Subject: Servo motor for our small robot arms

Hello,

We build six-axis robot arms and need an AC servo motor with a holding brake and an absolute encoder for the wrist and elbow joints. You would make 30,000 a year under contract. Our service people swap motors on site, so both cables must unplug.

It must give 750 W, 2 N m continuously at stall, 7.8 N m peak and 5,000 rpm at most. The cabinet supplies 200 V three-phase, 90 V DC (plus or minus 10 %) for the brake, and 5 V with a 6 V battery for the encoder. Without power the brake must hold 3 N m. Cogging above 0.1 N m peak to peak shows in the arm's path.

The joint has a 90 mm square seat, an 80 mm pilot bore and four M6 screws on a 100 mm circle, driven from behind. Our hub has a 1:10 taper bore, 11 mm at its large end and 18 mm long, starting 11 mm ahead of the seat, with a 4 mm key and an M6 nut. It loads the shaft with 245 N radially, 21 mm ahead of the seat, and 78 N axially.

Behind the seat there is 175 mm of length. The body must stay within the 90 mm square, except on one side, where connectors and cables may reach 80 mm from the axis. Mass: 4.5 kg at most. Expect 40 °C air, oil from the gears and washing to IP65.

We aim for a factory cost of 120 dollars. You make motors and their metal and plastic parts; we know that your press delivers one finished piece a stroke, and that your final assembly line has no soldering.

Regards,
Purchasing, robot arms

# The design

**What the joint asks of the motor**

Three load cases size the motor: 7.8 N m at the peak, 245 N on the hub, and 3 N m held with the power off. The 90 mm square fixes the section, so torque has to come from length, and only 175 mm is available for winding, brake and encoder together.

**The stack is the housing**

A round core in a cast sleeve is the usual layout. It needs another large casting, a long bore and a shrink fit, and the heat has to cross that joint. At 120 dollars I leave the sleeve out. The stator sheets take the body's full 90 mm outline and form its outer wall. Four M5 x 80 bolts clamp them between a front bracket and a rear housing, with 10 mm of thread in the bracket.

Five round sheets at each end of the stack form an 80 mm register. It sits in four bored pads in each casting and centres bore and bearings. A 6 mm spring pin only clocks the parts.

The corners are cut back along the whole body, so that the M6 mounting screws can be driven from behind. The three main castings are A380 aluminium and weigh about 0.6 kg. In iron they would add 1.0 kg and take the motor to 4.8 kg, over the limit.

**Torque from 38 mm of iron**

The rotor is 55 mm across and its sheets are 38 mm long. At 2 N m the shear stress in the gap is 2 / (2π x 0.0275² x 0.038) = 11 kPa, which is reasonable without a fan; the peak asks 43 kPa. Ferrite magnets are cheaper but have about a third of the remanence. The stack would grow to some 114 mm and the motor to 235 mm, so the magnets are neodymium.

Magnets on the rotor's surface would hang on glue alone, or need a sleeve in a gap of only 0.5 mm. I stand them like spokes instead. Each pole then draws on two faces 12.4 mm deep, 24.8 mm in all, against a pole pitch of 21.6 mm at the surface. Small hooks in the sheets hold them in: at 5,000 rpm a 7 g magnet pulls with 0.007 x 0.0193 x 524² = 37 N.

Twelve teeth and eight poles give a cogging period of 15 degrees. The rear half of the rotor uses the same sheet turned over, which steps the halves by 7.5 degrees and needs no second die. The press frees one piece a stroke, so rotor sheets cannot also be taken from the stator's slug. They get a strip of their own, at some cost in steel.

Each tooth carries 41 turns of 0.71 mm wire, four coils in series to a phase. I estimate 0.6 N m/A, so 2 N m takes 3.3 A, or 8.4 A/mm². Paper liners and wedges close the slots, and moulded insulators cover the core's ends.

**Shaft and bearings**

The hub's load acts 29 mm ahead of the front bearing's middle, and the bearings stand 111.5 mm apart. The front one carries 245 x 140.5 / 111.5 = 309 N, the rear one 64 N. A 6003, rated at about 6 kN, locates the shaft. A 6002 floats behind it under a 60 N wave washer.

The shaft is C45, turned and then ground on its seats. Bending at the 12 mm seal track is 245 x 20.5 / 170 mm³ = 30 MPa. At the taper's key seat I count only the 7 mm circle left at its small end: 7.8 N m gives 116 MPa of shear, and C45 yields in shear at about 175 MPa. Fatigue at the notches of both sections must be worked out before release. The oil seal's neck ends 1 mm short of the hub.

**A brake that holds without power**

Six springs of 46 N press an armature on a friction disc, and the disc on a fixed plate. Two faces at a mean radius of 23.5 mm and a friction of 0.35 hold 2 x 0.35 x 276 x 0.0235 = 4.5 N m. The 3 N m is still held at a friction of 0.24. A permanent-magnet brake would be compact, but it releases only within a band of coil current, which suits a supply that varies by 10 % poorly.

The brake lies between rotor and rear bearing, screwed to the rear cover. Ahead of the rotor, a worn disc could be reached only by taking the rotor out. Sintered spacers, ground to suit the disc, set the release gap of 0.3 mm.

**Keeping the encoder's gap**

A code disc straight on the motor shaft would save two bearings. But the stack's length varies by up to 0.25 mm, which is half of the 0.5 mm between disc and receiver. So the disc sits on its own spindle in two 6800 bearings, and a moulded coupling with 0.35 mm of end play on each side takes up the difference. Its sprung tongues grip without backlash when new; how far PPS creeps in the cover's heat is still to be tested.

The board carries the receiver and reads a thermistor on the winding. The cabinet's battery keeps the turn count.

**Connectors on one side**

The power box is cast on the rear housing and its plug enters from the rear. The encoder plug's sleeve ends 59.5 mm above the axis. A straight plug with a 30 mm cable bend would reach 89.5 mm, so I use an elbow, which reaches 70.3 mm.

The final line cannot solder. The winding's leads therefore end in a crimped plug that pushes on the power pins, and the earth lug is screwed to a bare seat. The earth pin is 1.5 mm longer than the others, so it makes first.

**Processes at 30,000 a year**

This volume pays for dies and moulds, and the shapes follow them:
- The castings have draft and walls of mostly 3 to 5 mm, and are machined at joints, seats, holes and a few openings.
- Sheets, end plates, armature and brake plate are stamped.
- Brake body, hub and spacers are pressed and sintered, then machined where they fit.
- Insulators, contact insert, coupling and cap are moulded.
- Flat gaskets are die-cut.

Bearings, magnets, retaining rings, washers, screws, plugs, warning labels and the code disc are bought.

**Assembly and service**

The front bearing goes in the bracket, then the wound stack, the rear housing and the tie bolts. The power insert then snaps into its box, and the earth lug is screwed down through the open rear.

Rotor, brake and rear cover are built as one unit and pushed in from behind. A sleeve on the shaft's tip and two rods in the cover's holes guide it, so that the magnets never touch the stator. Encoder and cap follow. For service, with the encoder off, the brake plug, the brake's three screws and the cover's four come out, and the cover slides off the rear bearing. For a new disc, that bearing is drawn off too.

**Check against the brief**

- 750 W, 2 and 7.8 N m, 5,000 rpm on 200 V: to be tested, above all the winding's temperature in 40 °C air, which depends on the heat the arm takes.
- Encoder on 5 V and the 6 V battery: to be tested.
- Brake, 3 N m: to be tested with the disc hot and worn; 4.5 N m by calculation at a friction of 0.35.
- Brake release at 81 to 99 V: to be tested. I estimate 450 N of pull, hot, against 276 N of springs. The margin shrinks with wear, so the disc is changed at a gap of 0.4 mm.
- Cogging, 0.1 N m: to be tested; the estimate is 0.045.
- Shaft loads: open until the shaft's fatigue is known. With 309 N radially and at most 78 + 60 = 138 N axially, the front bearing's equivalent load is 0.56 x 309 + 1.8 x 138 = 421 N. It lasts (6000 / 421)³ = 2,900 million turns, 9,600 h at 5,000 rpm; the buyer has named no life and must be asked.
- Seat, pilot, screws and taper: met. The hub stands 0.5 mm past the shaft's 17.5 mm taper, so the nut can draw it tight.
- Length, 175 mm: met, 158.8 mm.
- Body within 90 mm: drawn at exactly 90 mm, so the outline must shrink by its tolerance and paint. Connector side, 80 mm: met, 70.3 mm at the encoder plug and 71 mm where its 7.5 mm cable crosses the power box.
- Mass, 4.5 kg: met by calculation, 3.8 kg.
- Unplugging cables, no soldering on the final line: met; the emitter's two leads are soldered to the board earlier, when the encoder is built.
- IP65: to be tested. The weakest place is the rear cover's joint, where the tie bolts' channels leave only 1.4 mm of land.
- Oil from the gears: to be tested. The shaft has an NBR seal, but its track isn't hardened in the model yet and needs about 45 HRC.
- 120 dollars: not costed. The missing sleeve, the single rotor sheet and the near-net pressings serve it.

Two trade-offs remain. The coupling's grip needs moulded tongues within 0.05 mm and slots within 0.015 mm. The encoder sits on a cover that I expect to reach about 105 °C, so its sockets are of a 125 °C grade. But winding and brake coil give some 62 W hot, and without help from the arm that means 40 + 62 / 0.7 = 129 °C. The buyer must say what heat the arm takes; if too little, the brake needs a lower holding voltage. Emitter, receiver and gaskets must be graded to match. Such heat also burns the hand of anyone who swaps a motor just stopped, so a yellow hot-surface label, with the sign W017 of ISO 7010, is stuck on each flank of the cover. The cover is drawn in there, so the labels stay within the 90 mm square. The service instructions must ask for two hours of cooling before the motor is touched. It stores about 2,000 J/K and sheds some 0.7 W/K, so in 40 °C air it is then, even from 129 °C, at 40 + 89 x e^(-7200 x 0.7 / 2000) = 47 °C.

design.py (build123d, millimetres) builds the pieces and their assembly, and ends with product, the parts list, where each made piece names the folder of its shop programs. Its other words: bodies: what moves as one, the first standing still; joins: how the copies of a body hold; joints: a tree, each at 0 in the pose drawn; after: joints that move first; stops: copies that meet at the end of a range; springs: their two ends; cables: drawn only; order: each copy with the way it comes from, and how far; show: about six seconds of the product at work; stands: false if it is held, hung or bolted down; mounted: what a wall, door or bench holds; part_of: the larger machine; in_place: wound, tied or threaded where it sits; yearly: how many are made in a year; spec: the ratings, loads, sizes and flows of such a product; drives: what moves each axis; tools: tool points with their payload; tolerances: datums, sizes and fits that matter, by piece. Part 1 of 3:

FILE: design.py
"""AC servo motor, 0.75 kW, 90 mm flange, with holding brake and optical encoder.

Each piece is drawn about the motor's axis as Z, with +Z toward the shaft end and +Y up.
A Z_ size is a place along that axis, counted from the flange face.
"""
from math import acos, cos, degrees, pi, radians, sin, tan

from build123d import *


def polar(r, *angles):
    return [(r * cos(radians(a)), r * sin(radians(a))) for a in angles]


def every(count, first=0):
    return [first + k * 360 / count for k in range(count)]


def corners(x, y):
    return [(x, y), (-x, y), (-x, -y), (x, -y)]


# ---- Body
HALF, RELIEF, RELIEF_R, EDGE_R = 45, 29.5, 6, 3  # a square whose corners are relieved for the mounting bolts
FRONT_LEN, HOUSING_LEN, COVER_LEN, CAP_LEN = 22, 40.5, 29.5, 28.3
SHEET, SHEETS = 0.5, 76  # the pitch with bonding varnish; packs are stacked by measure, a sheet more or less, to within 0.25
STACK = SHEET * SHEETS
GASKET, RUBBER, SQUEEZED = 0.5, 1, 0.8  # the cover's fibre gasket; the connectors' nitrile sheet, free and between its hard stops
Z_STACK = -FRONT_LEN
Z_HOUSING = Z_STACK - STACK
Z_COVER = Z_HOUSING - HOUSING_LEN - GASKET
Z_BACK = Z_COVER - COVER_LEN
SHELL, ROOT_R, STOCK, DRAFT, CORE_DRAFT, PIN_DRAFT = 3.5, 0.8, 0.5, 1, 2.2, 3  # of the die castings
LEAD = 0.5  # lead-in chamfer of bores and spigots
PITCH = {2.5: 0.45, 3: 0.5, 4: 0.7, 5: 0.8, 6: 1}
CLEAR = {2.5: 2.7, 3: 3.4, 4: 4.5, 5: 5.5}

# ---- Lobes of the body, and what runs through them
TIE_R, TIE_ANGLES, TIE_BOSS, TIE_LEN = 43.5, (30, 150, 210, 330), 4.8, 80
LOBE_R, PIN_R, PIN_D, PIN_OUT = 43.5, 44.5, 6, 6
TIES, PIN = polar(TIE_R, *TIE_ANGLES), polar(PIN_R, 240)  # the pin only clocks the stack
FREE_LOBES = polar(LOBE_R, 60, 120, 300)
COVER_SCREWS = FREE_LOBES + polar(LOBE_R, 240)
SIDE_LOBES, BESIDE_LOBES = polar(44, *TIE_ANGLES), polar(43, *every(8, 22.5))

# ---- Registers, 80 H7/g6: round sheets at both ends of the stack centre it in four bored pads of each casting
REGISTER_D, END_SHEETS, REGISTER_PAD_R, REGISTER_PAD_W, SLIP = 80, 5, 39.7, 10, 0.02
REGISTER = SHEET * END_SHEETS
REGISTER_DEPTH = REGISTER + 0.2
CORE, Z_CORE = STACK + 2 * REGISTER, Z_STACK + REGISTER

# ---- Front bracket: flange 90, pilot 80 h7, four holes 6.6 on PCD 100
FLANGE_T, FLANGE_CORNER, FLANGE_R = 6.5, 4.5, 4
PILOT_D, PILOT_H, MOUNT_D = 80, 4, 6.6
MOUNTS = polar(50, *every(4, 45))
DISH_R, FRONT_FLOOR, FRONT_HUB_R, FRONT_HUB_END, FRONT_RIB_END, RIB = 38.5, -3, 22.2, -16, -9, 2.4
FRONT_BEARING, Z_FRONT_BEARING, FRONT_SHOULDER_D = (17, 35, 10, 22.8), -13, 30  # 6003, sealed: bore, outside, width, inner ring
FRONT_GROOVE_D, FRONT_GROOVE_W = 37, 1.6  # for DIN 472 35 x 1.5
Z_TIE_BOSS, TIE_THREADS = -16, (13, 11.5)
SEAL_D, SEAL_T, SEAL_NECK_D, SEAL_END, SEAL_SPIGOT = 46, 4.2, 13.2, 10, 4.5  # the neck ends 1 short of a hub on the taper

# ---- Stator: twelve teeth, one coil of 41 turns of 0.71 wire on each
TEETH, BORE_R, TOOTH_W, SHOE, SLOT_FLOOR, SLOT_MOUTH, SLOT_R = 12, 28, 7, 29.4, 36.8, 2.3, 0.5
LINER_T, LINER_LIP, WEDGE_LEG = 0.25, 3.1, 3.9  # the lips reach the slot's mouth, and a wedge laps both by 2.6
END_T, END_WALL, END_H, END_TAB_W, END_OUT_R = 3, 1.3, 8.2, 9, 39  # END_T is the creepage from wire to core
COIL_IN, COIL_OUT, COIL_BUILD = 29.95, 36.45, (3, 4.8)  # from the wedge to the yoke; thickness at both
PAPER_LEN = CORE + 2 * END_T
THERMISTOR_D, THERMISTOR_LEN, THERMISTOR_R, THERMISTOR_COIL, THERMISTOR_ANGLE = 3.2, 8, 33, 30, 15  # on a coil at the star point; its lead leaves over the slot that no jumper crosses

# ---- Rotor: eight magnets like spokes between bulging poles, in two halves
POLES, ROTOR_R, POLE_FACE_R, ROTOR_HUB, BRIDGE, BARRIER, HOOK_GAP = 8, 27.5, 16, 13, 1.2, 1.8, 2.4
SKEW = 7.5  # half a cogging period: the poles stand half of it off the keyway, and the rear half's sheets are turned over
MAGNET_W, MAGNET_T, MAGNET_PLAY = 12.4, 4, 0.1
ROD_D, RODS = 3, polar(21, *every(POLES))
COUNTERPOISE_D, COUNTERPOISE = 1.2, polar(17, 180)  # a hole that offsets what the keys leave empty of their ways
PLATE_D, PLATE_T, PACK_WAVE, PACK_WASHER = 54, 2.5, 1, (23, 2.6, 0.5)  # a wave washer takes up the pack's length: its gap; its mean diameter, width and thickness
Z_PACK = Z_STACK + PLATE_T
Z_PACK_END = Z_HOUSING - PLATE_T
Z_ROTOR_RING = Z_PACK_END - PACK_WAVE

# ---- Shaft: taper 1:10, DIN 6885 key 4 x 4, tip M6
TIP, TAPER_END, TAPER_START, TAPER_D, TIP_D, TIP_RELIEF_D, TIP_RELIEF_W = 37, 28.5, 11, 11, 6, 4.7, 1.5
TAPER_SMALL_D = TAPER_D - (TAPER_END - TAPER_START) / 10
KEY_W, KEY_SEAT_W, KEY_DEPTH, KEYWAY, KEY_TURN = 4, 3.97, 2.5, 1.8, 230  # seats are P9; the key's place round the axis
TRACK_D, TRACK_END, SHOULDER_D, COLLAR_D, Z_COLLAR, ROTOR_D, WAIST_D, Z_WAIST, HUB_D, NECK_D = 12, SEAL_END, 21, 24, -17, 20, 19.6, -67, 18, 17.5
K5, SPINDLE_K5 = 0.008, 0.004  # oversize under the bearings of the shaft, and under the encoder's thin ones
CENTRE_D, REAR_CENTRE_D = 2.5, 8  # the rear centre goes deeper than the slot, for grinding
TONGUE_W, SLOT_DEPTH, EASED_W, EASED_DEPTH = 4, 6.3, 4.4, 3.9  # the coupling's slots are eased at the mouth, and grip its tips wherever it floats
SPRING_WASHER, NUT = (6.1, 11.8, 1.6), (10, 5.2)

# ---- Rear housing, with the power connector's box cast on it
HOUSING_INSET, HOUSING_PARTING, WAIST_R = 0.5, -20, 39
BOX_HALF, BOX_TOP, BOX_FRONT, BOX_NOSE_R, BOX_EDGE_R, BOX_FOOT_R = 20, 63.5, -3, 4.5, 1.2, 2
CONTACT_Y, LUG_X, LUG_R, LUG_ROOT, LUG_T = 53.5, 24, 3.4, 7, 6.5
LUGS = [(-LUG_X, CONTACT_Y), (LUG_X, CONTACT_Y)]
POCKET, POCKET_STEP, POCKET_DEPTH, INSERT_T = (33, 15), (0.3, 1), 14.5, 4
CATCH_D, CATCH_W, CATCH_Z, CATCHES = 10, 2.5, 11.9, corners(11.4, 0.8)  # grooves for the insert's barbs, and the middles of their cutter
ARM_X, ARM_T, ARM_W, ARM_END, BARB_X = 15, 1.1, 4, 13.9, 16.15
WINDOW_D, WINDOW_Y, WINDOW_Z, WINDOW_W = 38, 35.2, -15, 9  # cut by a disc mill from inside; the winding's plug passes through
SPIGOT_D, SPIGOT_LEN, TIE_SEAT, CORES_MEET = 80, 4, -26, -30
EARTH_ANGLE, EARTH_R, EARTH_BOSS, EARTH_FRONT, EARTH_FACE, EARTH_SPOT_D = 120, 34, 4.5, -15, -22, 10  # spot-faced and left bare; it faces the open rear
EARTH, EARTH_LUG_T, EARTH_WASHER = polar(EARTH_R, EARTH_ANGLE), 0.8, (4.3, 8, 0.5)
EARTH_LUG_LEN, EARTH_LUG_TURN, EARTH_BARREL = 8.4, 45, 5
CONTACTS = [(5 * k - 12.5, 0) for k in range(6)]  # earth, U, V, W, brake, brake
CONTACT_D, CONTACT_COLLAR_D, CONTACT_COLLAR_T, CONTACT_NOSE, EARTH_NOSE, CONTACT_TAIL = 1.6, 2.4, 1, 5.5, 7, 9  # the earth makes first and breaks last
SHROUD, SHROUD_WALL, SHROUD_H, PLUG_KEY_X, WINDING_PLUG = (30, 10), 1.2, 8.5, 5, (27.8, 7, 9.5)
Z_BOX = Z_HOUSING + HOUSING_PARTING
PLUG_HALF, PLUG_H, PLUG_EAR, PLUG_STRAIGHT, PLUG_TAPER, PLUG_LEN, PLUG_NECK = 19.5, 18, 6.5, 9, 18.5, 22, 18

# ---- Rear cover
COVER_INSET, COVER_ROOM_R, COVER_FLOOR, COVER_WALL, COVER_HUB_R = 0.85, 38, -11, 4, 20.2
COVER_SEAT, COVER_COUNTERBORE, LOBE_CORES = -24.5, 7.9, -10.3
COVER_THREADS, BASE_THREADS, CAP_THREADS, POST_THREADS, DOWEL_DEPTH, DOWEL_TIGHT = (14, 11.5), (11, 8.5), (9.5, 7.5), (7.5, 5.5), 6.5, 0.02
REAR_BEARING, Z_REAR_BEARING, WAVE_GAP = (15, 32, 9, 20.4), -124, 1.5  # 6002, sealed
REAR_WASHER = (28.6, 2.8, 0.4)  # the wave washer that preloads both bearings
Z_SHAFT_END = Z_REAR_BEARING
SHAFT_FITS = ((FRONT_BEARING[0] + K5) / 2, (REAR_BEARING[0] + K5) / 2, (HUB_D - SLIP) / 2, (ROTOR_D - SLIP) / 2)  # the ground radii

# ---- Brake: springs apply it, 90 V releases it
BRAKE_D, BRAKE_LEN, BRAKE_BORE, BRAKE_PCR = 70, 20, 19, 30
BRAKE_SPIGOT, BRAKE_SPIGOT_BORE = 2.2, 26  # a ring, which stays clear of the bearing's inner ring
GROOVE_IN, GROOVE_OUT, GROOVE_DEPTH, NOTCH_W, NOTCH_ANGLE = 17.5, 26, 14.5, 5, 105
BRAKE_SOCKET, BRAKE_SOCKET_D, BRAKE_SOCKET_DEPTH, BRAKE_PLUG_D, BRAKE_PLUG_LEN = polar(BRAKE_PCR, NOTCH_ANGLE), 6, 7, 5, 3.5  # it looks through the cover's wall
LEAD_ANGLE, LEAD_HOLE_R, LEAD_HOLE_D, TWIN_D, WIRE_SEAL = 75, 34, 5.2, 2.2, (6, 7.5)
LEAD_HOLES = polar(LEAD_HOLE_R, THERMISTOR_ANGLE, LEAD_ANGLE)  # the plugs of thermistor and brake pass through
SPRINGS, SPACERS, BRAKE_MOUNTS = polar(BRAKE_PCR, *every(6, 30)), polar(BRAKE_PCR, *every(3, 60)), polar(BRAKE_PCR, *every(3))
SPRING_D, SPRING_WIRE, SPRING_COILS, SPRING_FREE, SPRING_FITTED, SPRING_POCKET_D = 6, 0.9, 8, 20.3, 13, 6.3
BRAKE_GAP, ARMATURE_T, ARMATURE_BORE, DISC_T, BRAKE_PLATE_T, BRAKE_PLATE_BORE = 0.3, 3.8, 21, 4, 2.8, 39
PLATE_NOTCH_R, PLATE_NOTCH_W = 28.5, 19  # room for the earth screw
DISC_D, DISC_RELIEF_R, DISC_RELIEF, DISC_BOSS_D, DISC_LEN, DISC_WAIST = 52, 21, 0.5, 36.5, 11, 7
SPACER_D, SPACER_PLAY = 6.5, 0.3
SPACER_LEN = BRAKE_GAP + ARMATURE_T + DISC_T  # ground to suit the disc, so that the gap holds within 0.03
SPLINES, SPLINE_D, SPLINE_ROOT_D, SPLINE_W, SPLINE_PLAY, HUB_LEN = 8, 30, 26, 6, 0.1, 10
BRAKE_THREADS = (9, 7)  # depth of the drill and of the tap, as all _THREADS
BOBBIN_WALL, BOBBIN_LEN, BOBBIN_PLAY = 1, 14, 0.15
Z_POLES = Z_COVER + COVER_FLOOR + BRAKE_LEN
Z_ARMATURE = Z_POLES + BRAKE_GAP
Z_DISC = Z_ARMATURE + ARMATURE_T
Z_BRAKE_PLATE = Z_DISC + DISC_T
Z_HUB = Z_DISC + 2.9  # the teeth bear over 7
# Keys: middle along the shaft, length, floor of the seat from the axis
KEYS = {"taper": (21, 12, 2.3), "rotor": (Z_STACK - STACK / 2, 40, ROTOR_D / 2 - KEY_DEPTH), "hub": (Z_HUB + HUB_LEN / 2, 8, HUB_D / 2 - KEY_DEPTH)}

# ---- Encoder
BASE_D, BASE_T, BASE_EAR_R, BASE_HUB_R, BASE_HUB_LEN, BASE_WELL_R = 54, 3, 4.5, 12.5, 12, 13
BASE_PCR, BASE_ANGLES = 31, every(4, 45)
BASE_SCREWS, DOWEL, DOWEL_D = polar(BASE_PCR, *BASE_ANGLES), polar(22.5, 90), 3
BASE_SPIGOT = Z_REAR_BEARING - WAVE_GAP - Z_BACK
ENCODER_BEARING, BASE_RING_Z, BASE_GROOVE_D = (10, 19, 5, 12.9), -7, 19.6  # 6800; the middle of the snap ring between the two, and its groove
ENCODER_WAVE, ENCODER_WASHER, ENCODER_SPACER = 1.2, (17.2, 1.4, 0.3), (10.1, 12.5)  # a wave washer on the snap ring spreads the outer rings; a spacer stands between the inner ones
Z_ENCODER_BEARINGS = (Z_BACK + BASE_RING_Z + 0.5 + ENCODER_WAVE, Z_BACK + BASE_RING_Z - 0.5 - ENCODER_BEARING[2])
ENCODER_SPACER_LEN = Z_ENCODER_BEARINGS[0] - Z_ENCODER_BEARINGS[1] - ENCODER_BEARING[2]
POST_R, POST_LEN, POST_ANGLES, POST_PCR = 3.2, 18, every(3, 30), 23
POSTS = polar(POST_PCR, *POST_ANGLES)
TRACK_R, PEDESTAL, EMITTER, EMITTER_PEG = 16.5, 7.5, (6, 6, 4.5), 2
COUPLING_D, COUPLING_T, COUPLING_PLAY = 14, 2, 0.35
TONGUE_H, TONGUE_LENS, TONGUE_TIGHT, TONGUE_SLIT, PRONG_T, TONGUE_DRAFT = SLOT_DEPTH, (10, 8), 0.09, 1, 0.95, 0.6
TONGUE_BAND, SLOT_BAND = 0.05, 0.015  # plus or minus, from flank to flank; the mould is cut steel-safe and corrected to it
Z_COUPLING = Z_SHAFT_END - COUPLING_PLAY - COUPLING_T / 2
Z_SPINDLE = Z_COUPLING - COUPLING_T / 2 - COUPLING_PLAY
SPINDLE_SHOULDER_D, SPINDLE_FLANGE_D, SPINDLE_FLANGE_T, CODE_D, CODE_T = 12.4, 22, 1.5, 38, 1
Z_CODE = Z_ENCODER_BEARINGS[1] - 0.5 - SPINDLE_FLANGE_T
BOARD_D, BOARD_T = 53, 1.6
Z_BOARD = Z_BACK - POST_LEN
HARNESS_SOCKET, THERMISTOR_SOCKET, EMITTER_PADS = (0, -15), (20.5, 1), [(-23.5, 1.27), (-23.5, -1.27)]
SOCKET_DEPTH, SOCKET_H = 4.2, 2.9  # 1 mm pitch, side entry

# ---- Cap and encoder connector
CAP_WALL, RIM_INSET, RIM_CROWN, RIM_LEN = 2.2, 0.5, 3.8, 9.3
RIM_W, CAP_GROOVE_INSET, CAP_GROOVE, CAP_GASKET = 4.5, 2.4, (2, 2.3), (1.3, 3)  # wide and high: the gasket is squeezed by 0.7
CAP_HALF, CAP_FLAT, CAP_BOSS_R, CAP_SCREWS = 37, 16.5, 4.5, corners(32.5, 16.5)
CAP_SEAT, CAP_COUNTERBORE, CAP_TAB_R, CAP_TAB_W, CAP_TAB_LEN = -4.3, 6.3, 39.4, 2, 3.5
PAD_HALF, PAD_Y, PAD_T, PORT_Z, PORT_D = 19, 39.5, 2.6, -18.3, 13
PORT_RIB, PORT_HOLE_DEPTH, PORT_COLLAR_R = (12.3, 30.8), 7.3, 1.9  # the inner corner of the ribs that take the receptacle's screws
PORT_PLATE, PORT_PLATE_T, PORT_SCREWS = (36, 17.5), 2.5, corners(15, 5.5)
ELBOW_SLEEVE_D, ELBOW_SLEEVE, ELBOW_D, ELBOW_Y, ELBOW_NUT_D, ELBOW_NUT, STUB_D = 19.5, (45, 59), 14, 62, 16.5, (10, 27.5), 7.5
SLEEVE_D, SLEEVE_FLANGE, O_RING, O_RING_SEAT = 5, (6, 0.5), 1, (7.6, 0.75)  # the screws clamp brass sleeves, each with an O-ring round its foot
LABEL, LABEL_T, Z_LABEL = (50.5, 49), 0.2, -30
WARNING_R, WARNING_EDGE_R, WARNING_Z = 15.7, 1.5, -COVER_LEN / 2  # a triangle, 25 wide once its corners are rounded
WARNING_X = HALF - COVER_INSET - (STOCK - WARNING_Z) * tan(radians(DRAFT))  # on the cover's drafted flanks, within the square


# ======== Features that several pieces share

def level(z):
    return Plane.XY.offset(z)


def outline(inset=0.0, z=0.0):
    """The body's section, drawn in by inset all round."""
    a, b = HALF - inset, RELIEF - inset
    with BuildSketch(level(z)) as section:
        Rectangle(2 * a, 2 * b)
        Rectangle(2 * b, 2 * a)
        fillet([v for v in section.vertices() if max(abs(v.X), abs(v.Y)) < a - 1], RELIEF_R + inset)
        fillet([v for v in section.vertices() if abs(abs(v.X) + abs(v.Y) - a - b) < 0.01], max(EDGE_R - inset, 1.5))
    return section.sketch


def turned(profile, mode=Mode.ADD, spots=((0, 0),)):
    """Revolves a half section of (radius, z) about Z at each spot."""
    solid = Solid.revolve(Face(Wire.make_polygon([(r, 0, z) for r, z in profile])), 360, Axis.Z)
    add([solid.moved(Location((x, y, 0))) for x, y in spots], mode=mode)


def boss(spots, r, root, tip, draft, mode=Mode.ADD):
    """Round bosses or core pins, of radius r at the root, that taper toward the tip."""
    turned([(0, root), (r, root), (r - abs(tip - root) * tan(radians(draft)), tip), (0, tip)], mode, spots)


def holes(spots, d, mouth, end):
    boss(spots, d / 2, mouth, end, 0, Mode.SUBTRACT)


def drilled(spots, d, mouth, depth, thread=None, thread_depth=0):
    """Blind holes with a countersunk mouth and a drill's point; depth is negative toward -Z."""
    way, r = depth / abs(depth), (thread or d) / 2
    step = [(r, mouth + way * thread_depth), (d / 2, mouth + way * thread_depth)] if thread else []
    point = [(d / 2, mouth + depth), (0, mouth + depth + way * d / 2 * tan(radians(20)))]
    turned([(0, mouth), (r + 0.3, mouth), (r, mouth + way * 0.3), *step, *point], Mode.SUBTRACT, spots)


def tapped(spots, size, mouth, depth, thread_depth):
    drilled(spots, size - PITCH[size], mouth, depth, size, thread_depth)


def ribs(angles, inner, outer, root, tip, width=RIB, draft=CORE_DRAFT, mode=Mode.ADD):
    """Radial ribs, as wide as width at the root."""
    with BuildSketch(level(root)) as plan:
        for a in angles:
            with Locations(*polar((inner + outer) / 2, a)):
                Rectangle(outer - inner, width, rotation=a)
    drafted(plan.sketch, tip - root, draft, mode)


def drafted(sketch, amount, draft, mode=Mode.ADD):
    """Extrudes along Z, narrowing by draft."""
    extrude([face if face.normal_at().Z * amount > 0 else -face for face in sketch.faces()], abs(amount), taper=draft, mode=mode)


def seat(d, mouth, depth):
    """A bored seat with its lead-in; depth is negative toward -Z."""
    turned([(0, mouth), (d / 2 + LEAD, mouth), (d / 2, mouth + LEAD * depth / abs(depth)), (d / 2, mouth + depth), (0, mouth + depth)], Mode.SUBTRACT)


def register_pads(root, tip):
    """Leaves the four pads on the wall of a casting's room."""
    ribs(every(4), REGISTER_PAD_R - abs(tip - root) * tan(radians(CORE_DRAFT)), HALF - 1, root, tip, REGISTER_PAD_W, mode=Mode.SUBTRACT)


def rim_at(part, z):
    """The edges of the flat faces at z."""
    return [edge for face in part.faces().filter_by(Plane.XY).filter_by_position(Axis.Z, z - 0.01, z + 0.01) for edge in face.edges()]


def spline(play=0.0):
    """The straight-sided spline between brake hub and friction disc."""
    with BuildSketch() as section:
        Circle(SPLINE_D / 2 + play)
        with BuildSketch(mode=Mode.INTERSECT):
            Circle(SPLINE_ROOT_D / 2 + play)
            for a in every(SPLINES)[: SPLINES // 2]:
                Rectangle(2 * SPLINE_D, SPLINE_W + 2 * play, rotation=a)
        fillet([v for v in section.vertices() if abs(v.Y) > 0.01], 0.4)
    return section.sketch


def keyed_bore(d, play=0.0):
    """A bore with its DIN 6885 keyway toward +X."""
    with BuildSketch() as section:
        Circle((d + play) / 2)
        RectangleRounded(d / 2 + KEYWAY, KEY_W + 0.04, 0.3, align=(Align.MIN, Align.CENTER))
    return section.sketch


def lug_outline(z, half, root):
    """The two screw ears of the power connector."""
    with BuildSketch(level(z)) as ears:
        with Locations((0, CONTACT_Y)):
            with GridLocations(2 * LUG_X, 0, 2, 1):
                Circle(LUG_R)
            Rectangle(2 * half, 2 * root)
        tips = [(s * (LUG_X + LUG_R * cos(radians(60))), CONTACT_Y + t * LUG_R * sin(radians(60))) for s, t in corners(1, 1)]
        roots = [(s * half, CONTACT_Y + t * root) for s, t in corners(1, 1)]
        Polygon(tips[0], roots[0], roots[1], tips[1], tips[2], roots[2], roots[3], tips[3], align=None)
    return ears.sketch


# ======== Castings

def front_bracket_casting():
    back = -FRONT_LEN - STOCK
    with BuildPart() as casting:
        with BuildSketch(level(STOCK)) as flange:
            Rectangle(2 * HALF, 2 * HALF)
            chamfer(flange.vertices(), FLANGE_CORNER)
            fillet(flange.vertices(), FLANGE_R)
        drafted(flange.sketch, -FLANGE_T - STOCK, DRAFT)
        drafted(outline(0, STOCK), back - STOCK, DRAFT)
        with BuildPart() as blend:  # where the corner reliefs meet the flange
            drafted(outline(0, STOCK), -FLANGE_T - 2 * ROOT_R - STOCK, DRAFT)
            boss([(0, 0)], 56.5, -FLANGE_T + 1, -FLANGE_T, 0)
            fillet([e for e in rim_at(blend.part, -FLANGE_T) if not e.is_closed], ROOT_R)
            Box(2 * HALF - 0.6, 2 * HALF - 0.6, 2 * FRONT_LEN, mode=Mode.INTERSECT)
        boss([(0, 0)], PILOT_D / 2 + STOCK + 0.2, STOCK, PILOT_H + STOCK, PIN_DRAFT)
        # room for the end turns, round the bearing hub
        with BuildPart(mode=Mode.SUBTRACT) as room:
            drafted(outline(SHELL, back), FRONT_FLOOR - back, CORE_DRAFT)
            boss([(0, 0)], DISH_R, FRONT_FLOOR, 0, 35)
            boss([(0, 0)], FRONT_HUB_R, 0, FRONT_HUB_END, CORE_DRAFT, Mode.SUBTRACT)
            boss(TIES, TIE_BOSS + 0.6, 0, Z_TIE_BOSS, CORE_DRAFT, Mode.SUBTRACT)
            boss(TIES, 4.5, back, Z_TIE_BOSS, CORE_DRAFT)
            boss(PIN, TIE_BOSS + 0.8, 0, back, CORE_DRAFT, Mode.SUBTRACT)
            register_pads(0, back)
            ribs(every(8), FRONT_HUB_R - 2, HALF - 2, 0, FRONT_RIB_END, RIB + 0.6, mode=Mode.SUBTRACT)
            fillet(rim_at(room.part, 0), ROOT_R)
        boss([(0, 0)], FRONT_BEARING[1] / 2 - 0.2, PILOT_H + STOCK, Z_FRONT_BEARING + STOCK, CORE_DRAFT, Mode.SUBTRACT)
        boss([(0, 0)], FRONT_SHOULDER_D / 2 - STOCK, FRONT_HUB_END, Z_FRONT_BEARING + STOCK, 5, Mode.SUBTRACT)
        boss(MOUNTS, MOUNT_D / 2 - 0.25, STOCK, -FLANGE_T, 4, Mode.SUBTRACT)
        boss(TIES, 2, Z_TIE_BOSS, Z_TIE_BOSS + 11, PIN_DRAFT, Mode.SUBTRACT)
        boss(PIN, PIN_D / 2 - 0.2, back, FRONT_FLOOR - 1, 2.5, Mode.SUBTRACT)
    return casting.part


def make_front_bracket():
    bore, groove = FRONT_BEARING[1] / 2, Z_FRONT_BEARING + FRONT_BEARING[2]
    with BuildPart() as bracket:
        add(front_bracket_casting())
        # flange face, pilot and bearing seat, turned in one chucking
        turned([(0, PILOT_H + 2), (70, PILOT_H + 2), (70, 0), (PILOT_D / 2, 0), (PILOT_D / 2, PILOT_H - LEAD), (PILOT_D / 2 - LEAD, PILOT_H),
                (bore + LEAD, PILOT_H), (bore, PILOT_H - LEAD), (bore, groove + FRONT_GROOVE_W), (FRONT_GROOVE_D / 2, groove + FRONT_GROOVE_W),
                (FRONT_GROOVE_D / 2, groove), (bore, groove), (bore, Z_FRONT_BEARING), (FRONT_SHOULDER_D / 2, Z_FRONT_BEARING),
                (FRONT_SHOULDER_D / 2, FRONT_HUB_END), (0, FRONT_HUB_END)], Mode.SUBTRACT)
        split(bisect_by=level(-FRONT_LEN))
        seat(REGISTER_D, -FRONT_LEN, REGISTER_DEPTH)
        holes(MOUNTS, MOUNT_D, 1, -FLANGE_T)
        tapped(TIES, 5, Z_TIE_BOSS, *TIE_THREADS)
        drilled(PIN, PIN_D, -FRONT_LEN, PIN_OUT + 1)
    return bracket.part


def power_pocket(z, inset=(0, 0)):
    with BuildSketch(level(z)) as pocket:
        with Locations((0, CONTACT_Y)):
            RectangleRounded(POCKET[0] - 2 * inset[0], POCKET[1] - 2 * inset[1], 3 - inset[1])
    return pocket.sketch


def rear_housing_casting():
    front, back, waist, top = STOCK, -HOUSING_LEN - STOCK, HOUSING_PARTING, HALF - HOUSING_INSET
    with BuildPart() as casting:
        drafted(outline(HOUSING_INSET, waist), front - waist, DRAFT)
        # the connector box, its foot and its screw lugs
        with BuildPart() as box:
            with BuildSketch(level(waist)) as section:
                with Locations((0, top - 3)):
                    Rectangle(2 * BOX_HALF, BOX_TOP - top + 3, align=(Align.CENTER, Align.MIN))
            drafted(section.sketch, BOX_FRONT - waist, DRAFT)
            fillet(box.faces().sort_by(Axis.Z)[-1].edges().sort_by(Axis.Y)[-1], BOX_NOSE_R)
            fillet([e for e in box.edges() if abs(e.center().X) > 10 and e.center().Y > top and e.center().Z > waist + 1], BOX_EDGE_R)
        fillet([e for e in casting.edges() if abs(e.center().X) < BOX_HALF + 1 and abs(e.center().Y - top) < 1 and waist + 1 < e.center().Z < front - 1], BOX_FOOT_R)
        drafted(lug_outline(waist, BOX_HALF - 0.5, LUG_ROOT), LUG_T, 2)
        drafted(outline(HOUSING_INSET, waist), back - waist, DRAFT)
        # the room inside, from both ends
        flare = tan(radians(CORE_DRAFT))
        with BuildPart(mode=Mode.SUBTRACT):
            drafted(outline(HOUSING_INSET + SHELL, front), waist - front, CORE_DRAFT)
            turned([(0, waist), (WAIST_R, waist), (WAIST_R + (waist - back) * flare, back), (0, back)])
            boss(TIES, 3.8, front, waist, CORE_DRAFT)
            boss(PIN, TIE_BOSS + 0.8, waist, front, CORE_DRAFT, Mode.SUBTRACT)
            register_pads(waist, front)
            boss(TIES, TIE_BOSS + 0.8, waist, TIE_SEAT, CORE_DRAFT, Mode.SUBTRACT)
            with BuildSketch(level(waist), mode=Mode.PRIVATE) as earth:
                with Locations(*polar(EARTH_R + 5, EARTH_ANGLE)):
                    SlotCenterToCenter(10, 2 * EARTH_BOSS, rotation=EARTH_ANGLE)
            for end in (EARTH_FRONT, EARTH_FACE - STOCK):
                drafted(earth.sketch, end - waist, PIN_DRAFT + 0.5, Mode.SUBTRACT)
        with BuildSketch(level(back)) as channels:
            for a in TIE_ANGLES:
                with Locations(*polar(TIE_R - 4, a)):
                    SlotCenterToCenter(8, 10.1, rotation=a)
        drafted(channels.sketch, TIE_SEAT - back, 2.5, Mode.SUBTRACT)
        drafted(power_pocket(waist), INSERT_T, PIN_DRAFT, Mode.SUBTRACT)
        drafted(power_pocket(waist, POCKET_STEP), POCKET_DEPTH, 2.5, Mode.SUBTRACT)
        boss(TIES, 2.5, TIE_SEAT, waist, 4, Mode.SUBTRACT)
        boss(PIN, PIN_D / 2 - 0.2, front, CORES_MEET, 2.5, Mode.SUBTRACT)
        boss(FREE_LOBES, 2.25, EARTH_FRONT, CORES_MEET, PIN_DRAFT, Mode.SUBTRACT)
        boss(COVER_SCREWS, 1.6, back, CORES_MEET, PIN_DRAFT, Mode.SUBTRACT)
    return casting.part


def make_rear_housing():
    back = -HOUSING_LEN
    with BuildPart() as housing:
        add(rear_housing_casting())
        split(bisect_by=level(0), keep=Keep.BOTTOM)
        split(bisect_by=level(back))
        seat(REGISTER_D, 0, -REGISTER_DEPTH)
        seat(SPIGOT_D + SLIP, back, SPIGOT_LEN + 0.5)
        holes([(0, WINDOW_Y)], WINDOW_D, WINDOW_Z, WINDOW_Z + WINDOW_W)
        with BuildSketch(level(HOUSING_PARTING + CATCH_Z)):
            with Locations((0, CONTACT_Y)):
                with GridLocations(2 * CATCHES[0][0], 0, 2, 1):
                    SlotCenterToCenter(2 * CATCHES[0][1], CATCH_D, rotation=90)
        extrude(amount=CATCH_W, mode=Mode.SUBTRACT)
        holes(TIES, CLEAR[5], HOUSING_PARTING, TIE_SEAT)
        drilled(PIN, PIN_D, 0, -PIN_OUT - 1)
        tapped(COVER_SCREWS, 4, back, *COVER_THREADS)
        holes(LUGS, 3, 0, HOUSING_PARTING)
        holes(EARTH, EARTH_SPOT_D, EARTH_FACE - 1, EARTH_FACE)
        holes(EARTH, 4, EARTH_FACE, EARTH_FRONT)
    return housing.part


def rear_cover_casting():
    back, inner = -COVER_LEN - STOCK, COVER_FLOOR - COVER_WALL
    with BuildPart() as casting:
        drafted(outline(COVER_INSET, STOCK), back - STOCK, DRAFT)
        boss([(0, 0)], SPIGOT_D / 2 + STOCK + 0.2, STOCK, SPIGOT_LEN + STOCK, 4)
        # the brake's room in front, and a ribbed recess behind the wall
        slope, floor = tan(radians(2.6)), COVER_FLOOR + STOCK
        turned([(0, SPIGOT_LEN + STOCK), (COVER_ROOM_R, SPIGOT_LEN + STOCK), (COVER_ROOM_R - 13 * slope, floor + 1), (COVER_ROOM_R - 1.6, floor), (0, floor)], Mode.SUBTRACT)
        with BuildPart(mode=Mode.SUBTRACT) as recess:
            drafted(outline(COVER_INSET + SHELL + 0.3, back), inner - back, 2.6)
            boss([(0, 0)], COVER_HUB_R, inner, back, 2.6, Mode.SUBTRACT)
            boss(COVER_SCREWS, 6, inner, COVER_SEAT, 4, Mode.SUBTRACT)
            boss(BASE_SCREWS, 4.4, inner, back, 2.6, Mode.SUBTRACT)
            boss(CAP_SCREWS, 4.4, inner, back, 2.6, Mode.SUBTRACT)
            ribs([90], COVER_HUB_R - 3, DOWEL[0][1] + 3.9, inner, back, 7.8, 2.6, Mode.SUBTRACT)  # carries the dowel
            ribs(BASE_ANGLES, COVER_HUB_R - 2, HALF - 3, inner, back + 5, RIB + 1, 3, Mode.SUBTRACT)
            fillet(rim_at(recess.part, inner), ROOT_R)
        boss([(0, 0)], REAR_BEARING[1] / 2 - 0.25, floor, (floor + back) / 2, PIN_DRAFT, Mode.SUBTRACT)
        boss([(0, 0)], REAR_BEARING[1] / 2 - 0.25, back, (floor + back) / 2, PIN_DRAFT, Mode.SUBTRACT)
        boss(COVER_SCREWS, COVER_COUNTERBORE / 2, back, COVER_SEAT, PIN_DRAFT, Mode.SUBTRACT)
        boss(COVER_SCREWS, 2.15, STOCK, (STOCK + COVER_SEAT) / 2, PIN_DRAFT, Mode.SUBTRACT)
        boss(COVER_SCREWS, 2.15, COVER_SEAT, (STOCK + COVER_SEAT) / 2, PIN_DRAFT, Mode.SUBTRACT)
        boss(BASE_SCREWS, 1.6, back, back + 9, PIN_DRAFT, Mode.SUBTRACT)
        # cores that keep the lobes from growing thick
        boss(SIDE_LOBES, 2.5, STOCK, LOBE_CORES, PIN_DRAFT, Mode.SUBTRACT)
        boss(BESIDE_LOBES, 1.8, STOCK, LOBE_CORES, PIN_DRAFT, Mode.SUBTRACT)
    return casting.part


def make_rear_cover():
    spigot, bore, back = SPIGOT_D / 2 - 0.015, REAR_BEARING[1] / 2 + 0.01, -COVER_LEN
    with BuildPart() as cover:
        add(rear_cover_casting())
        # joint face, spigot, brake seat and bearing bore, turned in one chucking
        turned([(0, SPIGOT_LEN + 1), (70, SPIGOT_LEN + 1), (70, 0), (spigot, 0), (spigot, SPIGOT_LEN - LEAD), (spigot - LEAD, SPIGOT_LEN), (BRAKE_D / 2 + 1, SPIGOT_LEN),
                (BRAKE_D / 2 + 1, COVER_FLOOR), (bore + LEAD, COVER_FLOOR), (bore, COVER_FLOOR - LEAD), (bore, back + LEAD), (bore + LEAD, back), (0, back)], Mode.SUBTRACT)
        split(bisect_by=level(back))
        holes(COVER_SCREWS, CLEAR[4], 0, COVER_SEAT)
        holes(BRAKE_MOUNTS, CLEAR[3], COVER_FLOOR, COVER_FLOOR - COVER_WALL)
        holes(LEAD_HOLES, LEAD_HOLE_D, COVER_FLOOR + 1, COVER_FLOOR - COVER_WALL - 1)
        holes(BRAKE_SOCKET, BRAKE_SOCKET_D + 0.2, COVER_FLOOR + 1, COVER_FLOOR - COVER_WALL - 1)
        tapped(BASE_SCREWS, 4, back, *BASE_THREADS)
        tapped(CAP_SCREWS, 3, back, *CAP_THREADS)
        drilled(DOWEL, DOWEL_D - DOWEL_TIGHT, back, DOWEL_DEPTH)
    return cover.part


def encoder_base_casting():
    with BuildPart() as casting:
        with BuildSketch(level(STOCK)) as plate:
            Circle(BASE_D / 2)
            for a in BASE_ANGLES[:2]:
                SlotCenterToCenter(2 * BASE_PCR, 2 * BASE_EAR_R, rotation=a)
            fillet([v for v in plate.vertices() if abs(Vector(v).length - BASE_D / 2) < 0.1 and abs(v.Y) > 0.1], 2)
        drafted(plate.sketch, -BASE_T - STOCK, 3)
        boss([(0, 0)], REAR_BEARING[1] / 2 + STOCK + 0.1, STOCK, BASE_SPIGOT + STOCK, 2.5)
        boss([(0, 0)], BASE_HUB_R + 0.4, -BASE_T, -BASE_HUB_LEN, 2.5)
        fillet([e for e in rim_at(casting.part, -BASE_T) if e.is_closed], ROOT_R)
        boss(POSTS, POST_R + 0.3, -BASE_T, -POST_LEN - STOCK, 2.5)
        ribs(POST_ANGLES, BASE_HUB_R - 1, POST_PCR, -BASE_T, -PEDESTAL, draft=4.5)
        ribs([180], BASE_HUB_R - 1, TRACK_R + 4, -BASE_T, -PEDESTAL, 7.6, 4.5)
        boss([(0, 0)], BASE_WELL_R + 0.1, BASE_SPIGOT + STOCK, STOCK, 4.5, Mode.SUBTRACT)
        boss([(0, 0)], ENCODER_BEARING[1] / 2 - 0.2, STOCK, -BASE_HUB_LEN, 2.8, Mode.SUBTRACT)
    return casting.part


def make_encoder_base():
    spigot, bore = REAR_BEARING[1] / 2 - 0.01, (ENCODER_BEARING[1] + SLIP) / 2
    with BuildPart() as base:
        add(encoder_base_casting())
        turned([(0, BASE_SPIGOT + 1), (40, BASE_SPIGOT + 1), (40, 0), (spigot, 0), (spigot, BASE_SPIGOT - LEAD), (spigot - LEAD, BASE_SPIGOT), (bore + LEAD, BASE_SPIGOT),
                (bore + LEAD, STOCK), (bore, 0), (bore, BASE_RING_Z + 0.55), (BASE_GROOVE_D / 2, BASE_RING_Z + 0.55), (BASE_GROOVE_D / 2, BASE_RING_Z - 0.55), (bore, BASE_RING_Z - 0.55),
                (bore, 0.3 - BASE_HUB_LEN), (bore + 0.3, -BASE_HUB_LEN), (0, -BASE_HUB_LEN)], Mode.SUBTRACT)
        split(bisect_by=level(-POST_LEN))
        holes(BASE_SCREWS, CLEAR[4], 0, -BASE_T)
        holes(DOWEL, DOWEL_D + 0.1, 0, -BASE_T)
        drilled([(-TRACK_R, 0)], EMITTER_PEG + 0.05, -PEDESTAL, 2.5)  # locates the emitter
        tapped(POSTS, 2.5, -POST_LEN, *POST_THREADS)
    return base.part


# ======== Stator

def slots(inset=0.0):
    """The outline of one of the twelve slots between the teeth, along +X, with its mouth to the bore."""
    half = radians(180 / TEETH)
    side = [(SHOE + inset, TOOTH_W / 2 + inset), (SLOT_FLOOR - inset, TOOTH_W / 2 + inset)]
    side = [(u * cos(half) + v * sin(half), v * cos(half) - u * sin(half)) for u, v in side]
    lip = (SHOE + inset - SLOT_MOUTH / 2 * sin(half)) / cos(half)
    lower = [(BORE_R - 2, -SLOT_MOUTH / 2), (lip, -SLOT_MOUTH / 2), *side]
    return lower + [((SLOT_FLOOR - inset) / cos(half), 0)] + [(x, -y) for x, y in reversed(lower)]


def stator_window():
    with BuildSketch() as slot:
        Polygon(*slots(), align=None)
        fillet([v for v in slot.vertices() if abs(v.Y) > SLOT_MOUTH or abs(v.Y) < 0.01], SLOT_R)
    with BuildSketch() as window:
        with PolarLocations(0, TEETH, 180 / TEETH):
            add(slot.sketch)
    return window.sketch


def make_stator_sheet():
    with BuildPart() as sheet:
        with BuildSketch():
            add(outline())
            Circle(BORE_R, mode=Mode.SUBTRACT)
            add(stator_window(), mode=Mode.SUBTRACT)
            with Locations(*TIES):
                Circle(CLEAR[5] / 2, mode=Mode.SUBTRACT)
            with Locations(*PIN):
                Circle(PIN_D / 2, mode=Mode.SUBTRACT)
        extrude(amount=SHEET)
    return sheet.part


def make_stator_end_sheet():
    with BuildPart() as sheet:
        with BuildSketch():
            Circle((REGISTER_D - SLIP) / 2)
            Circle(BORE_R, mode=Mode.SUBTRACT)
            add(stator_window(), mode=Mode.SUBTRACT)
        extrude(amount=SHEET)
    return sheet.part


def make_end_insulator():
    with BuildPart() as insulator:
        with BuildSketch():
            RegularPolygon(SLOT_FLOOR + END_WALL, TEETH, major_radius=False, rotation=180 / TEETH)
            Circle(END_OUT_R, mode=Mode.INTERSECT)
            Circle(BORE_R + 0.1, mode=Mode.SUBTRACT)
            add(stator_window(), mode=Mode.SUBTRACT)
        extrude(amount=END_T)
        # fences that keep each coil off the rotor and the housing
        for middle, thick in ((SHOE - 0.6, 1.2), (SLOT_FLOOR + END_WALL / 2, END_WALL)):
            with BuildSketch(level(END_T), mode=Mode.PRIVATE) as fences:
                with PolarLocations(middle, TEETH):
                    Rectangle(thick, END_TAB_W)
            drafted(fences.sketch, END_H - END_T, 0.8)
    return insulator.part


def liner_path():
    """The film's middle line along the slot's walls, with a lip behind each shoe."""
    path, half = slots(LINER_T / 2)[2:-2], radians(180 / TEETH)
    x, y = path[0][0] + LINER_LIP * sin(half), path[0][1] + LINER_LIP * cos(half)
    return [(x, y), *path, (x, -y)]


def make_slot_liner():
    with BuildPart() as liner:
        with BuildSketch():
            with BuildLine():
                FilletPolyline(*liner_path(), radius=SLOT_R - LINER_T / 2)
            trace(line_width=LINER_T)
        extrude(amount=PAPER_LEN / 2, both=True)
    return liner.part


def wedge_path():
    """The middle line of the strip that lies on both lips of a liner and shuts the slot."""
    half = radians(180 / TEETH)
    crease = (SHOE + 1.5 * LINER_T) / cos(half)
    x, y = crease - WEDGE_LEG * sin(half), WEDGE_LEG * cos(half)
    return [(x, -y), (crease, 0), (x, y)]


def make_slot_wedge():
    with BuildPart() as wedge:
        with BuildSketch():
            with BuildLine():
                FilletPolyline(*wedge_path(), radius=SLOT_R - LINER_T / 2)
            trace(line_width=LINER_T)
        extrude(amount=PAPER_LEN / 2, both=True)
    return wedge.part


def end_turn(r):
    """The Z of a coil's rear end at the radius r."""
    return Z_CORE - CORE - END_T - 0.1 - COIL_BUILD[0] - (COIL_BUILD[1] - COIL_BUILD[0]) * (r - COIL_IN) / (COIL_OUT - COIL_IN)


def make_coil():
    width, length = TOOTH_W + 2 * LINER_T + 0.1, PAPER_LEN + 0.2
    with BuildPart() as coil:
        for u, build in zip((COIL_IN, COIL_OUT), COIL_BUILD):
            with BuildSketch(Plane.YZ.offset(u)):
                RectangleRounded(width + 2 * build, length + 2 * build, build + 0.3)
        loft()
        with BuildSketch(Plane.YZ):
            RectangleRounded(width, length, 0.3)
        extrude(amount=HALF, mode=Mode.SUBTRACT)
        fillet([e for f in coil.faces().filter_by(Axis.X) for e in f.outer_wire().edges()], 0.6)
    return coil.part


def make_thermistor():
    with BuildPart() as bead:
        Cylinder(THERMISTOR_D / 2, THERMISTOR_LEN, rotation=(90, 0, 0))
        fillet(bead.edges().sort_by(Axis.Y)[-1], 1.2)
    return bead.part


# ======== Rotor

def shaft_profile():
    """The half section from the tip to the slotted end, as (radius, z)."""
    front, rear, hub, pack = SHAFT_FITS
    ring, tip = Z_FRONT_BEARING + FRONT_BEARING[2], TIP_D / 2
    return [(tip - 0.7, TIP), (tip, TIP - 0.7), (tip, TAPER_END + TIP_RELIEF_W), (TIP_RELIEF_D / 2, TAPER_END + TIP_RELIEF_W), (TIP_RELIEF_D / 2, TAPER_END),
            (TAPER_SMALL_D / 2, TAPER_END), (TAPER_D / 2, TAPER_START), (TRACK_D / 2, TRACK_END), (TRACK_D / 2, 0.5), (TRACK_D / 2 + 0.5, 0), (front - LEAD, 0), (front, -LEAD),
            (front, ring + 1.1), (8.1, ring + 1.1), (8.1, ring), (front, ring), (front, Z_FRONT_BEARING),  # groove for DIN 471 17 x 1
            (SHOULDER_D / 2, Z_FRONT_BEARING), (SHOULDER_D / 2, Z_COLLAR), (COLLAR_D / 2, Z_COLLAR), (COLLAR_D / 2, Z_PACK), (pack, Z_PACK),
            (pack, Z_ROTOR_RING), (9.5, Z_ROTOR_RING), (9.5, Z_ROTOR_RING - 1.3), (pack, Z_ROTOR_RING - 1.3),  # groove for DIN 471 20 x 1.2
            (pack, Z_WAIST + 0.7), (WAIST_D / 2, Z_WAIST), (WAIST_D / 2, Z_HUB + HUB_LEN), (hub, Z_HUB + HUB_LEN),
            (hub, Z_HUB), (8.5, Z_HUB), (8.5, Z_HUB - 1.3), (hub, Z_HUB - 1.3), (hub, Z_HUB - 3), (NECK_D / 2, Z_HUB - 4),  # groove for DIN 471 18 x 1.2
            (NECK_D / 2, Z_REAR_BEARING + REAR_BEARING[2]), (rear, Z_REAR_BEARING + REAR_BEARING[2]), (rear, Z_SHAFT_END + LEAD), (rear - LEAD, Z_SHAFT_END)]


def make_shaft():
    centre, rear_centre = (d / 2 / tan(radians(30)) for d in (CENTRE_D, REAR_CENTRE_D))
    with BuildPart() as shaft:
        turned([(0, TIP - centre), (CENTRE_D / 2, TIP), *shaft_profile(), (REAR_CENTRE_D / 2, Z_SHAFT_END), (0, Z_SHAFT_END + rear_centre)])
        for middle, length, floor in KEYS.values():
            with BuildSketch(Plane.YZ.offset(floor)):
                with Locations((0, middle)):
                    SlotOverall(length, KEY_SEAT_W, rotation=90)
            extrude(amount=COLLAR_D, mode=Mode.SUBTRACT)
        with Locations((0, 0, Z_SHAFT_END)):
            Box(TONGUE_W, COLLAR_D, 2 * SLOT_DEPTH, mode=Mode.SUBTRACT)
            Box(EASED_W, COLLAR_D, 2 * EASED_DEPTH, mode=Mode.SUBTRACT)
    return shaft.part


def magnet_slot():
    """A magnet's slot along +X: its flux barriers at the hub, and the mouth between its hooks."""
    half, side, top = radians(180 / POLES), (MAGNET_T + MAGNET_PLAY) / 2, ROTOR_HUB + MAGNET_W + MAGNET_PLAY
    reach = lambda u: u * tan(half) - BRIDGE / 2 / cos(half)
    upper = [(ROTOR_HUB, reach(ROTOR_HUB)), (ROTOR_HUB + BARRIER, reach(ROTOR_HUB + BARRIER)), (ROTOR_HUB + BARRIER, side), (top, side), (top, HOOK_GAP / 2), (ROTOR_R + 1, HOOK_GAP / 2)]
    return [(x, -y) for x, y in upper] + upper[::-1]


def make_rotor_sheet():
    with BuildPart() as sheet:
        with BuildSketch():
            with PolarLocations(ROTOR_R - POLE_FACE_R, POLES, SKEW / 2):
                Circle(POLE_FACE_R)
            with PolarLocations(0, POLES, 180 / POLES + SKEW / 2):
                Polygon(*magnet_slot(), align=None, mode=Mode.SUBTRACT)
            add(keyed_bore(ROTOR_D), mode=Mode.SUBTRACT)
            with Locations(*RODS):
                Circle(ROD_D / 2 + 0.03, mode=Mode.SUBTRACT)
            with Locations(*COUNTERPOISE):
                Circle(COUNTERPOISE_D / 2, mode=Mode.SUBTRACT)
        extrude(amount=SHEET)
    return sheet.part


def make_rotor_plate():  # it is drilled when the rotor is balanced, differently on each
    with BuildPart() as plate:
        with BuildSketch():
            Circle(PLATE_D / 2)
            add(keyed_bore(ROTOR_D, 0.1), mode=Mode.SUBTRACT)
            with Locations(*RODS):
                Circle(ROD_D / 2 + 0.05, mode=Mode.SUBTRACT)
        extrude(amount=PLATE_T)
    return plate.part


def make_magnet():
    with BuildPart() as magnet:
        Box(MAGNET_W, MAGNET_T, STACK / 2 - 0.1)
        chamfer(magnet.edges(), 0.2)
    return magnet.part


def make_rivet():
    grip, head, high = STACK + 2 * PLATE_T, 5.25, 1.8
    with BuildPart() as rivet:
        with BuildSketch(Plane.XZ):
            with BuildLine():
                RadiusArc((0, high), (head / 2, 0), 2.82)
                Polyline((head / 2, 0), (ROD_D / 2, 0), (ROD_D / 2, -grip), (head / 2, -grip))
                RadiusArc((head / 2, -grip), (0, -grip - high), 2.82)
                Line((0, -grip - high), (0, high))
            make_face()
        revolve(axis=Axis.Z)
    return rivet.part


def make_key(length):
    with BuildPart() as key:
        with BuildSketch(Plane.YZ):
            SlotOverall(length, KEY_W, rotation=90)
        extrude(amount=KEY_W)
        chamfer(key.faces().sort_by(Axis.X)[-1].edges(), 0.2)
    return key.part


# ======== Brake

def brake_groove():
    """The coil's groove, and the notch for its leads."""
    with BuildSketch() as groove:
        Circle(GROOVE_OUT)
        Rectangle(BRAKE_D / 2 + 1, NOTCH_W, rotation=NOTCH_ANGLE, align=(Align.MIN, Align.CENTER))
        Circle(GROOVE_IN, mode=Mode.SUBTRACT)
    return groove.sketch

def brake_outline():
    with BuildSketch() as rim:
        Circle(BRAKE_D / 2)
        for a in (THERMISTOR_ANGLE, LEAD_ANGLE):  # grooves that lead the two small plugs to their holes in the cover
            with Locations(*polar(LEAD_HOLE_R + 2, a)):
                SlotCenterToCenter(4, LEAD_HOLE_D + 0.4, rotation=a, mode=Mode.SUBTRACT)
    return rim.sketch


def brake_body_compact(stock=0.0):
    """As pressed, with stock on the pole faces."""
    spigot, end = REAR_BEARING[1] / 2 - 0.06, -BRAKE_LEN - BRAKE_SPIGOT
    with BuildPart() as compact:
        extrude(brake_outline().moved(Location((0, 0, stock))), -BRAKE_LEN - stock)
        turned([(BRAKE_SPIGOT_BORE / 2 - 0.5, -BRAKE_LEN), (spigot, -BRAKE_LEN), (spigot, end + 0.4), (spigot - 0.4, end), (BRAKE_SPIGOT_BORE / 2, end)])
        extrude(brake_groove(), GROOVE_DEPTH, both=True, mode=Mode.SUBTRACT)
        holes([(0, 0)], BRAKE_BORE, 1, end)
    return compact.part


def make_brake_body():
    with BuildPart() as body:
        add(brake_body_compact())
        holes(SPRINGS, SPRING_POCKET_D, 0, BRAKE_GAP - SPRING_FITTED)
        tapped(SPACERS, 3, 0, -BRAKE_THREADS[0], BRAKE_THREADS[1])
        tapped(BRAKE_MOUNTS, 3, -BRAKE_LEN, *BRAKE_THREADS)
        holes(BRAKE_SOCKET, BRAKE_SOCKET_D, -BRAKE_LEN, BRAKE_SOCKET_DEPTH - BRAKE_LEN)
    return body.part


def brake_plug_nose():
    """A flat keys the plug in its socket."""
    with BuildSketch() as nose:
        Circle(2)
        with Locations((2.5, 0)):
            Rectangle(2, 4, mode=Mode.SUBTRACT)
    return nose.sketch


def make_brake_socket():
    with BuildPart() as socket:
        boss([(0, 0)], BRAKE_SOCKET_D / 2 - SLIP, 0, COVER_WALL + BRAKE_SOCKET_DEPTH, 0)
        extrude(brake_plug_nose(), 6, mode=Mode.SUBTRACT)
    return socket.part


def make_brake_plug():
    with BuildPart() as plug:
        boss([(0, 0)], BRAKE_PLUG_D / 2, 0, -BRAKE_PLUG_LEN, 0)
        extrude(brake_plug_nose(), 5.8)
    return plug.part


def make_bobbin():
    inner, outer, half = GROOVE_IN + BOBBIN_PLAY, GROOVE_OUT - BOBBIN_PLAY, BOBBIN_LEN / 2
    upper = [(inner + 0.07, half), (outer, half), (outer, half - BOBBIN_WALL + 0.15), (inner + BOBBIN_WALL, half - BOBBIN_WALL - 0.15)]
    with BuildPart() as bobbin:
        turned([(inner, 0), *upper, *[(r, -z) for r, z in reversed(upper)]])
    return bobbin.part


def make_brake_coil():  # 2500 turns of 0.16 wire in layers, 297 ohms
    inner, outer, half = GROOVE_IN + BOBBIN_PLAY + BOBBIN_WALL, GROOVE_OUT - 0.6, BOBBIN_LEN / 2 - BOBBIN_WALL - 0.15
    with BuildPart() as coil:
        turned([(inner, half), (outer, half), (outer, -half), (inner, -half)])
    return coil.part


def make_brake_spring():
    with BuildPart() as spring:
        with BuildSketch():
            Circle(SPRING_D / 2)
            Circle(SPRING_D / 2 - SPRING_WIRE, mode=Mode.SUBTRACT)
        extrude(amount=SPRING_FITTED)
    return spring.part


def make_armature():
    with BuildPart() as armature:
        with BuildSketch():
            Circle(BRAKE_D / 2)
            Circle(ARMATURE_BORE / 2, mode=Mode.SUBTRACT)
            with PolarLocations(BRAKE_PCR + 4, 3, 60):  # the spacers take its torque
                SlotCenterToCenter(8, SPACER_D + SPACER_PLAY, mode=Mode.SUBTRACT)
        extrude(amount=ARMATURE_T)
    return armature.part


def make_brake_plate():
    with BuildPart() as plate:
        with BuildSketch():
            Circle(BRAKE_D / 2)
            Circle(BRAKE_PLATE_BORE / 2, mode=Mode.SUBTRACT)
            with Locations(*polar(PLATE_NOTCH_R + 10, EARTH_ANGLE)):
                RectangleRounded(20, PLATE_NOTCH_W, 4, rotation=EARTH_ANGLE, mode=Mode.SUBTRACT)
            with Locations(*SPACERS):
                Circle(CLEAR[3] / 2, mode=Mode.SUBTRACT)
        extrude(amount=BRAKE_PLATE_T)
    return plate.part


def make_spacer(stock=0.0):
    inner, outer, top = CLEAR[3] / 2, SPACER_D / 2, SPACER_LEN + stock
    with BuildPart() as spacer:
        turned([(inner, -stock), (outer - 0.4, -stock), (outer - 0.15, 0.2), (outer, 0.2), (outer, SPACER_LEN - 0.2), (outer - 0.15, SPACER_LEN - 0.2), (outer - 0.4, top), (inner, top)])
    return spacer.part


def make_friction_disc():
    """Its splined boss reaches forward through the brake plate; the spline's draft crowns the teeth."""
    rim, relief, hub = DISC_D / 2, DISC_RELIEF_R - DISC_RELIEF, DISC_BOSS_D / 2
    with BuildPart() as disc:
        turned([(0, DISC_RELIEF), (relief, DISC_RELIEF), (DISC_RELIEF_R, 0), (rim - 0.1, 0), (rim, DISC_T / 2), (rim - 0.1, DISC_T), (DISC_RELIEF_R, DISC_T), (relief, DISC_T - DISC_RELIEF),
                (hub + 0.5, DISC_T - DISC_RELIEF), (hub, DISC_T), (hub - 0.2, DISC_LEN), (0, DISC_LEN)])
        loft([level(z) * spline(SPLINE_PLAY + abs(z - DISC_WAIST) * tan(radians(0.6))) for z in (0, DISC_WAIST, DISC_LEN)], ruled=True, mode=Mode.SUBTRACT)
    return disc.part


def make_brake_hub(stock=0.0):
    with BuildPart() as hub:
        extrude(spline(), HUB_LEN)
        # the lead-in on which the disc finds its spline
        turned([(0, 0), (SPLINE_ROOT_D / 2 + 0.8, 0), (SPLINE_D / 2 + 1, 1.3), (SPLINE_D / 2 + 1, HUB_LEN), (0, HUB_LEN)], Mode.INTERSECT)
        extrude(keyed_bore(HUB_D, -2 * stock), HUB_LEN, mode=Mode.SUBTRACT)
    return hub.part


# ======== Encoder

def make_coupling():
    """Each tongue is a stiff blade and a thin prong, which bends in the slot's eased mouth and presses the blade on its flank, so that it has no backlash."""
    root = TONGUE_W + TONGUE_TIGHT + 2 * (COUPLING_PLAY + EASED_DEPTH) * tan(radians(TONGUE_DRAFT))
    with BuildPart() as coupling:
        Cylinder(COUPLING_D / 2, COUPLING_T)
        for turn, length in zip((90, 0), reversed(TONGUE_LENS)):
            mirror(about=Plane.XY, mode=Mode.REPLACE)  # one tongue on each face
            with BuildSketch(level(COUPLING_T / 2), mode=Mode.PRIVATE) as tongue:
                Rectangle(root, length, rotation=turn)
                with Locations(*polar(root / 2 - PRONG_T - TONGUE_SLIT / 2, turn)):
                    Rectangle(TONGUE_SLIT, length, rotation=turn, mode=Mode.SUBTRACT)
            drafted(tongue.sketch, TONGUE_H, TONGUE_DRAFT)
            tips = rim_at(coupling.part, COUPLING_T / 2 + TONGUE_H)
            chamfer([e for e in tips if abs(e.center().dot(Vector(*polar(1, turn)[0]))) > TONGUE_W / 2 - 0.1], 0.3)
    return coupling.part


def spindle_profile():
    fit, code = (ENCODER_BEARING[0] + SPINDLE_K5) / 2, Z_CODE - Z_SPINDLE
    ring, shoulder = Z_ENCODER_BEARINGS[0] + ENCODER_BEARING[2] - Z_SPINDLE, Z_ENCODER_BEARINGS[1] - Z_SPINDLE
    return [(fit - 0.3, 0), (fit, -0.3), (fit, ring + 1.1), (4.8, ring + 1.1), (4.8, ring), (fit, ring), (fit, shoulder),  # groove for the snap ring SW 10
            (SPINDLE_SHOULDER_D / 2, shoulder), (SPINDLE_SHOULDER_D / 2, code + SPINDLE_FLANGE_T), (SPINDLE_FLANGE_D / 2, code + SPINDLE_FLANGE_T), (SPINDLE_FLANGE_D / 2, code),
            (5, code), (5, code - CODE_T - 0.2), (4.7, code - CODE_T - 0.5)]


def make_spindle():
    profile = spindle_profile()
    with BuildPart() as spindle:
        turned([(0, 0), *profile, (0, profile[-1][1])])
        Box(COUPLING_D, TONGUE_W, 2 * SLOT_DEPTH, mode=Mode.SUBTRACT)
        Box(COUPLING_D, EASED_W, 2 * EASED_DEPTH, mode=Mode.SUBTRACT)
    return spindle.part


def make_encoder_spacer():
    inner, outer = (d / 2 for d in ENCODER_SPACER)
    with BuildPart() as spacer:
        turned([(inner, 0), (outer, 0), (outer, ENCODER_SPACER_LEN), (inner, ENCODER_SPACER_LEN)])
    return spacer.part


def make_code_disc():
    with BuildPart() as disc:
        turned([(5.3, 0), (CODE_D / 2, 0), (CODE_D / 2, -CODE_T), (5.3, -CODE_T)])  # it is centred by its tracks before the glue sets
    return disc.part


def make_emitter():
    with BuildPart() as emitter:
        Box(*EMITTER, align=(Align.CENTER, Align.CENTER, Align.MIN))
        boss([(0, 0)], 2.3, EMITTER[2], EMITTER[2] + 1.2, 40)
        boss([(0, 0)], EMITTER_PEG / 2, 0, -2, 0)
    return emitter.part


def make_receiver():
    with BuildPart() as receiver:
        Box(5, 5, 2, align=(Align.CENTER, Align.CENTER, Align.MAX))
    return receiver.part


def make_board():
    with BuildPart() as board:
        with BuildSketch():
            Circle(BOARD_D / 2)
            with Locations(*POSTS):
                Circle(CLEAR[2.5] / 2, mode=Mode.SUBTRACT)
        extrude(amount=BOARD_T)
    return board.part
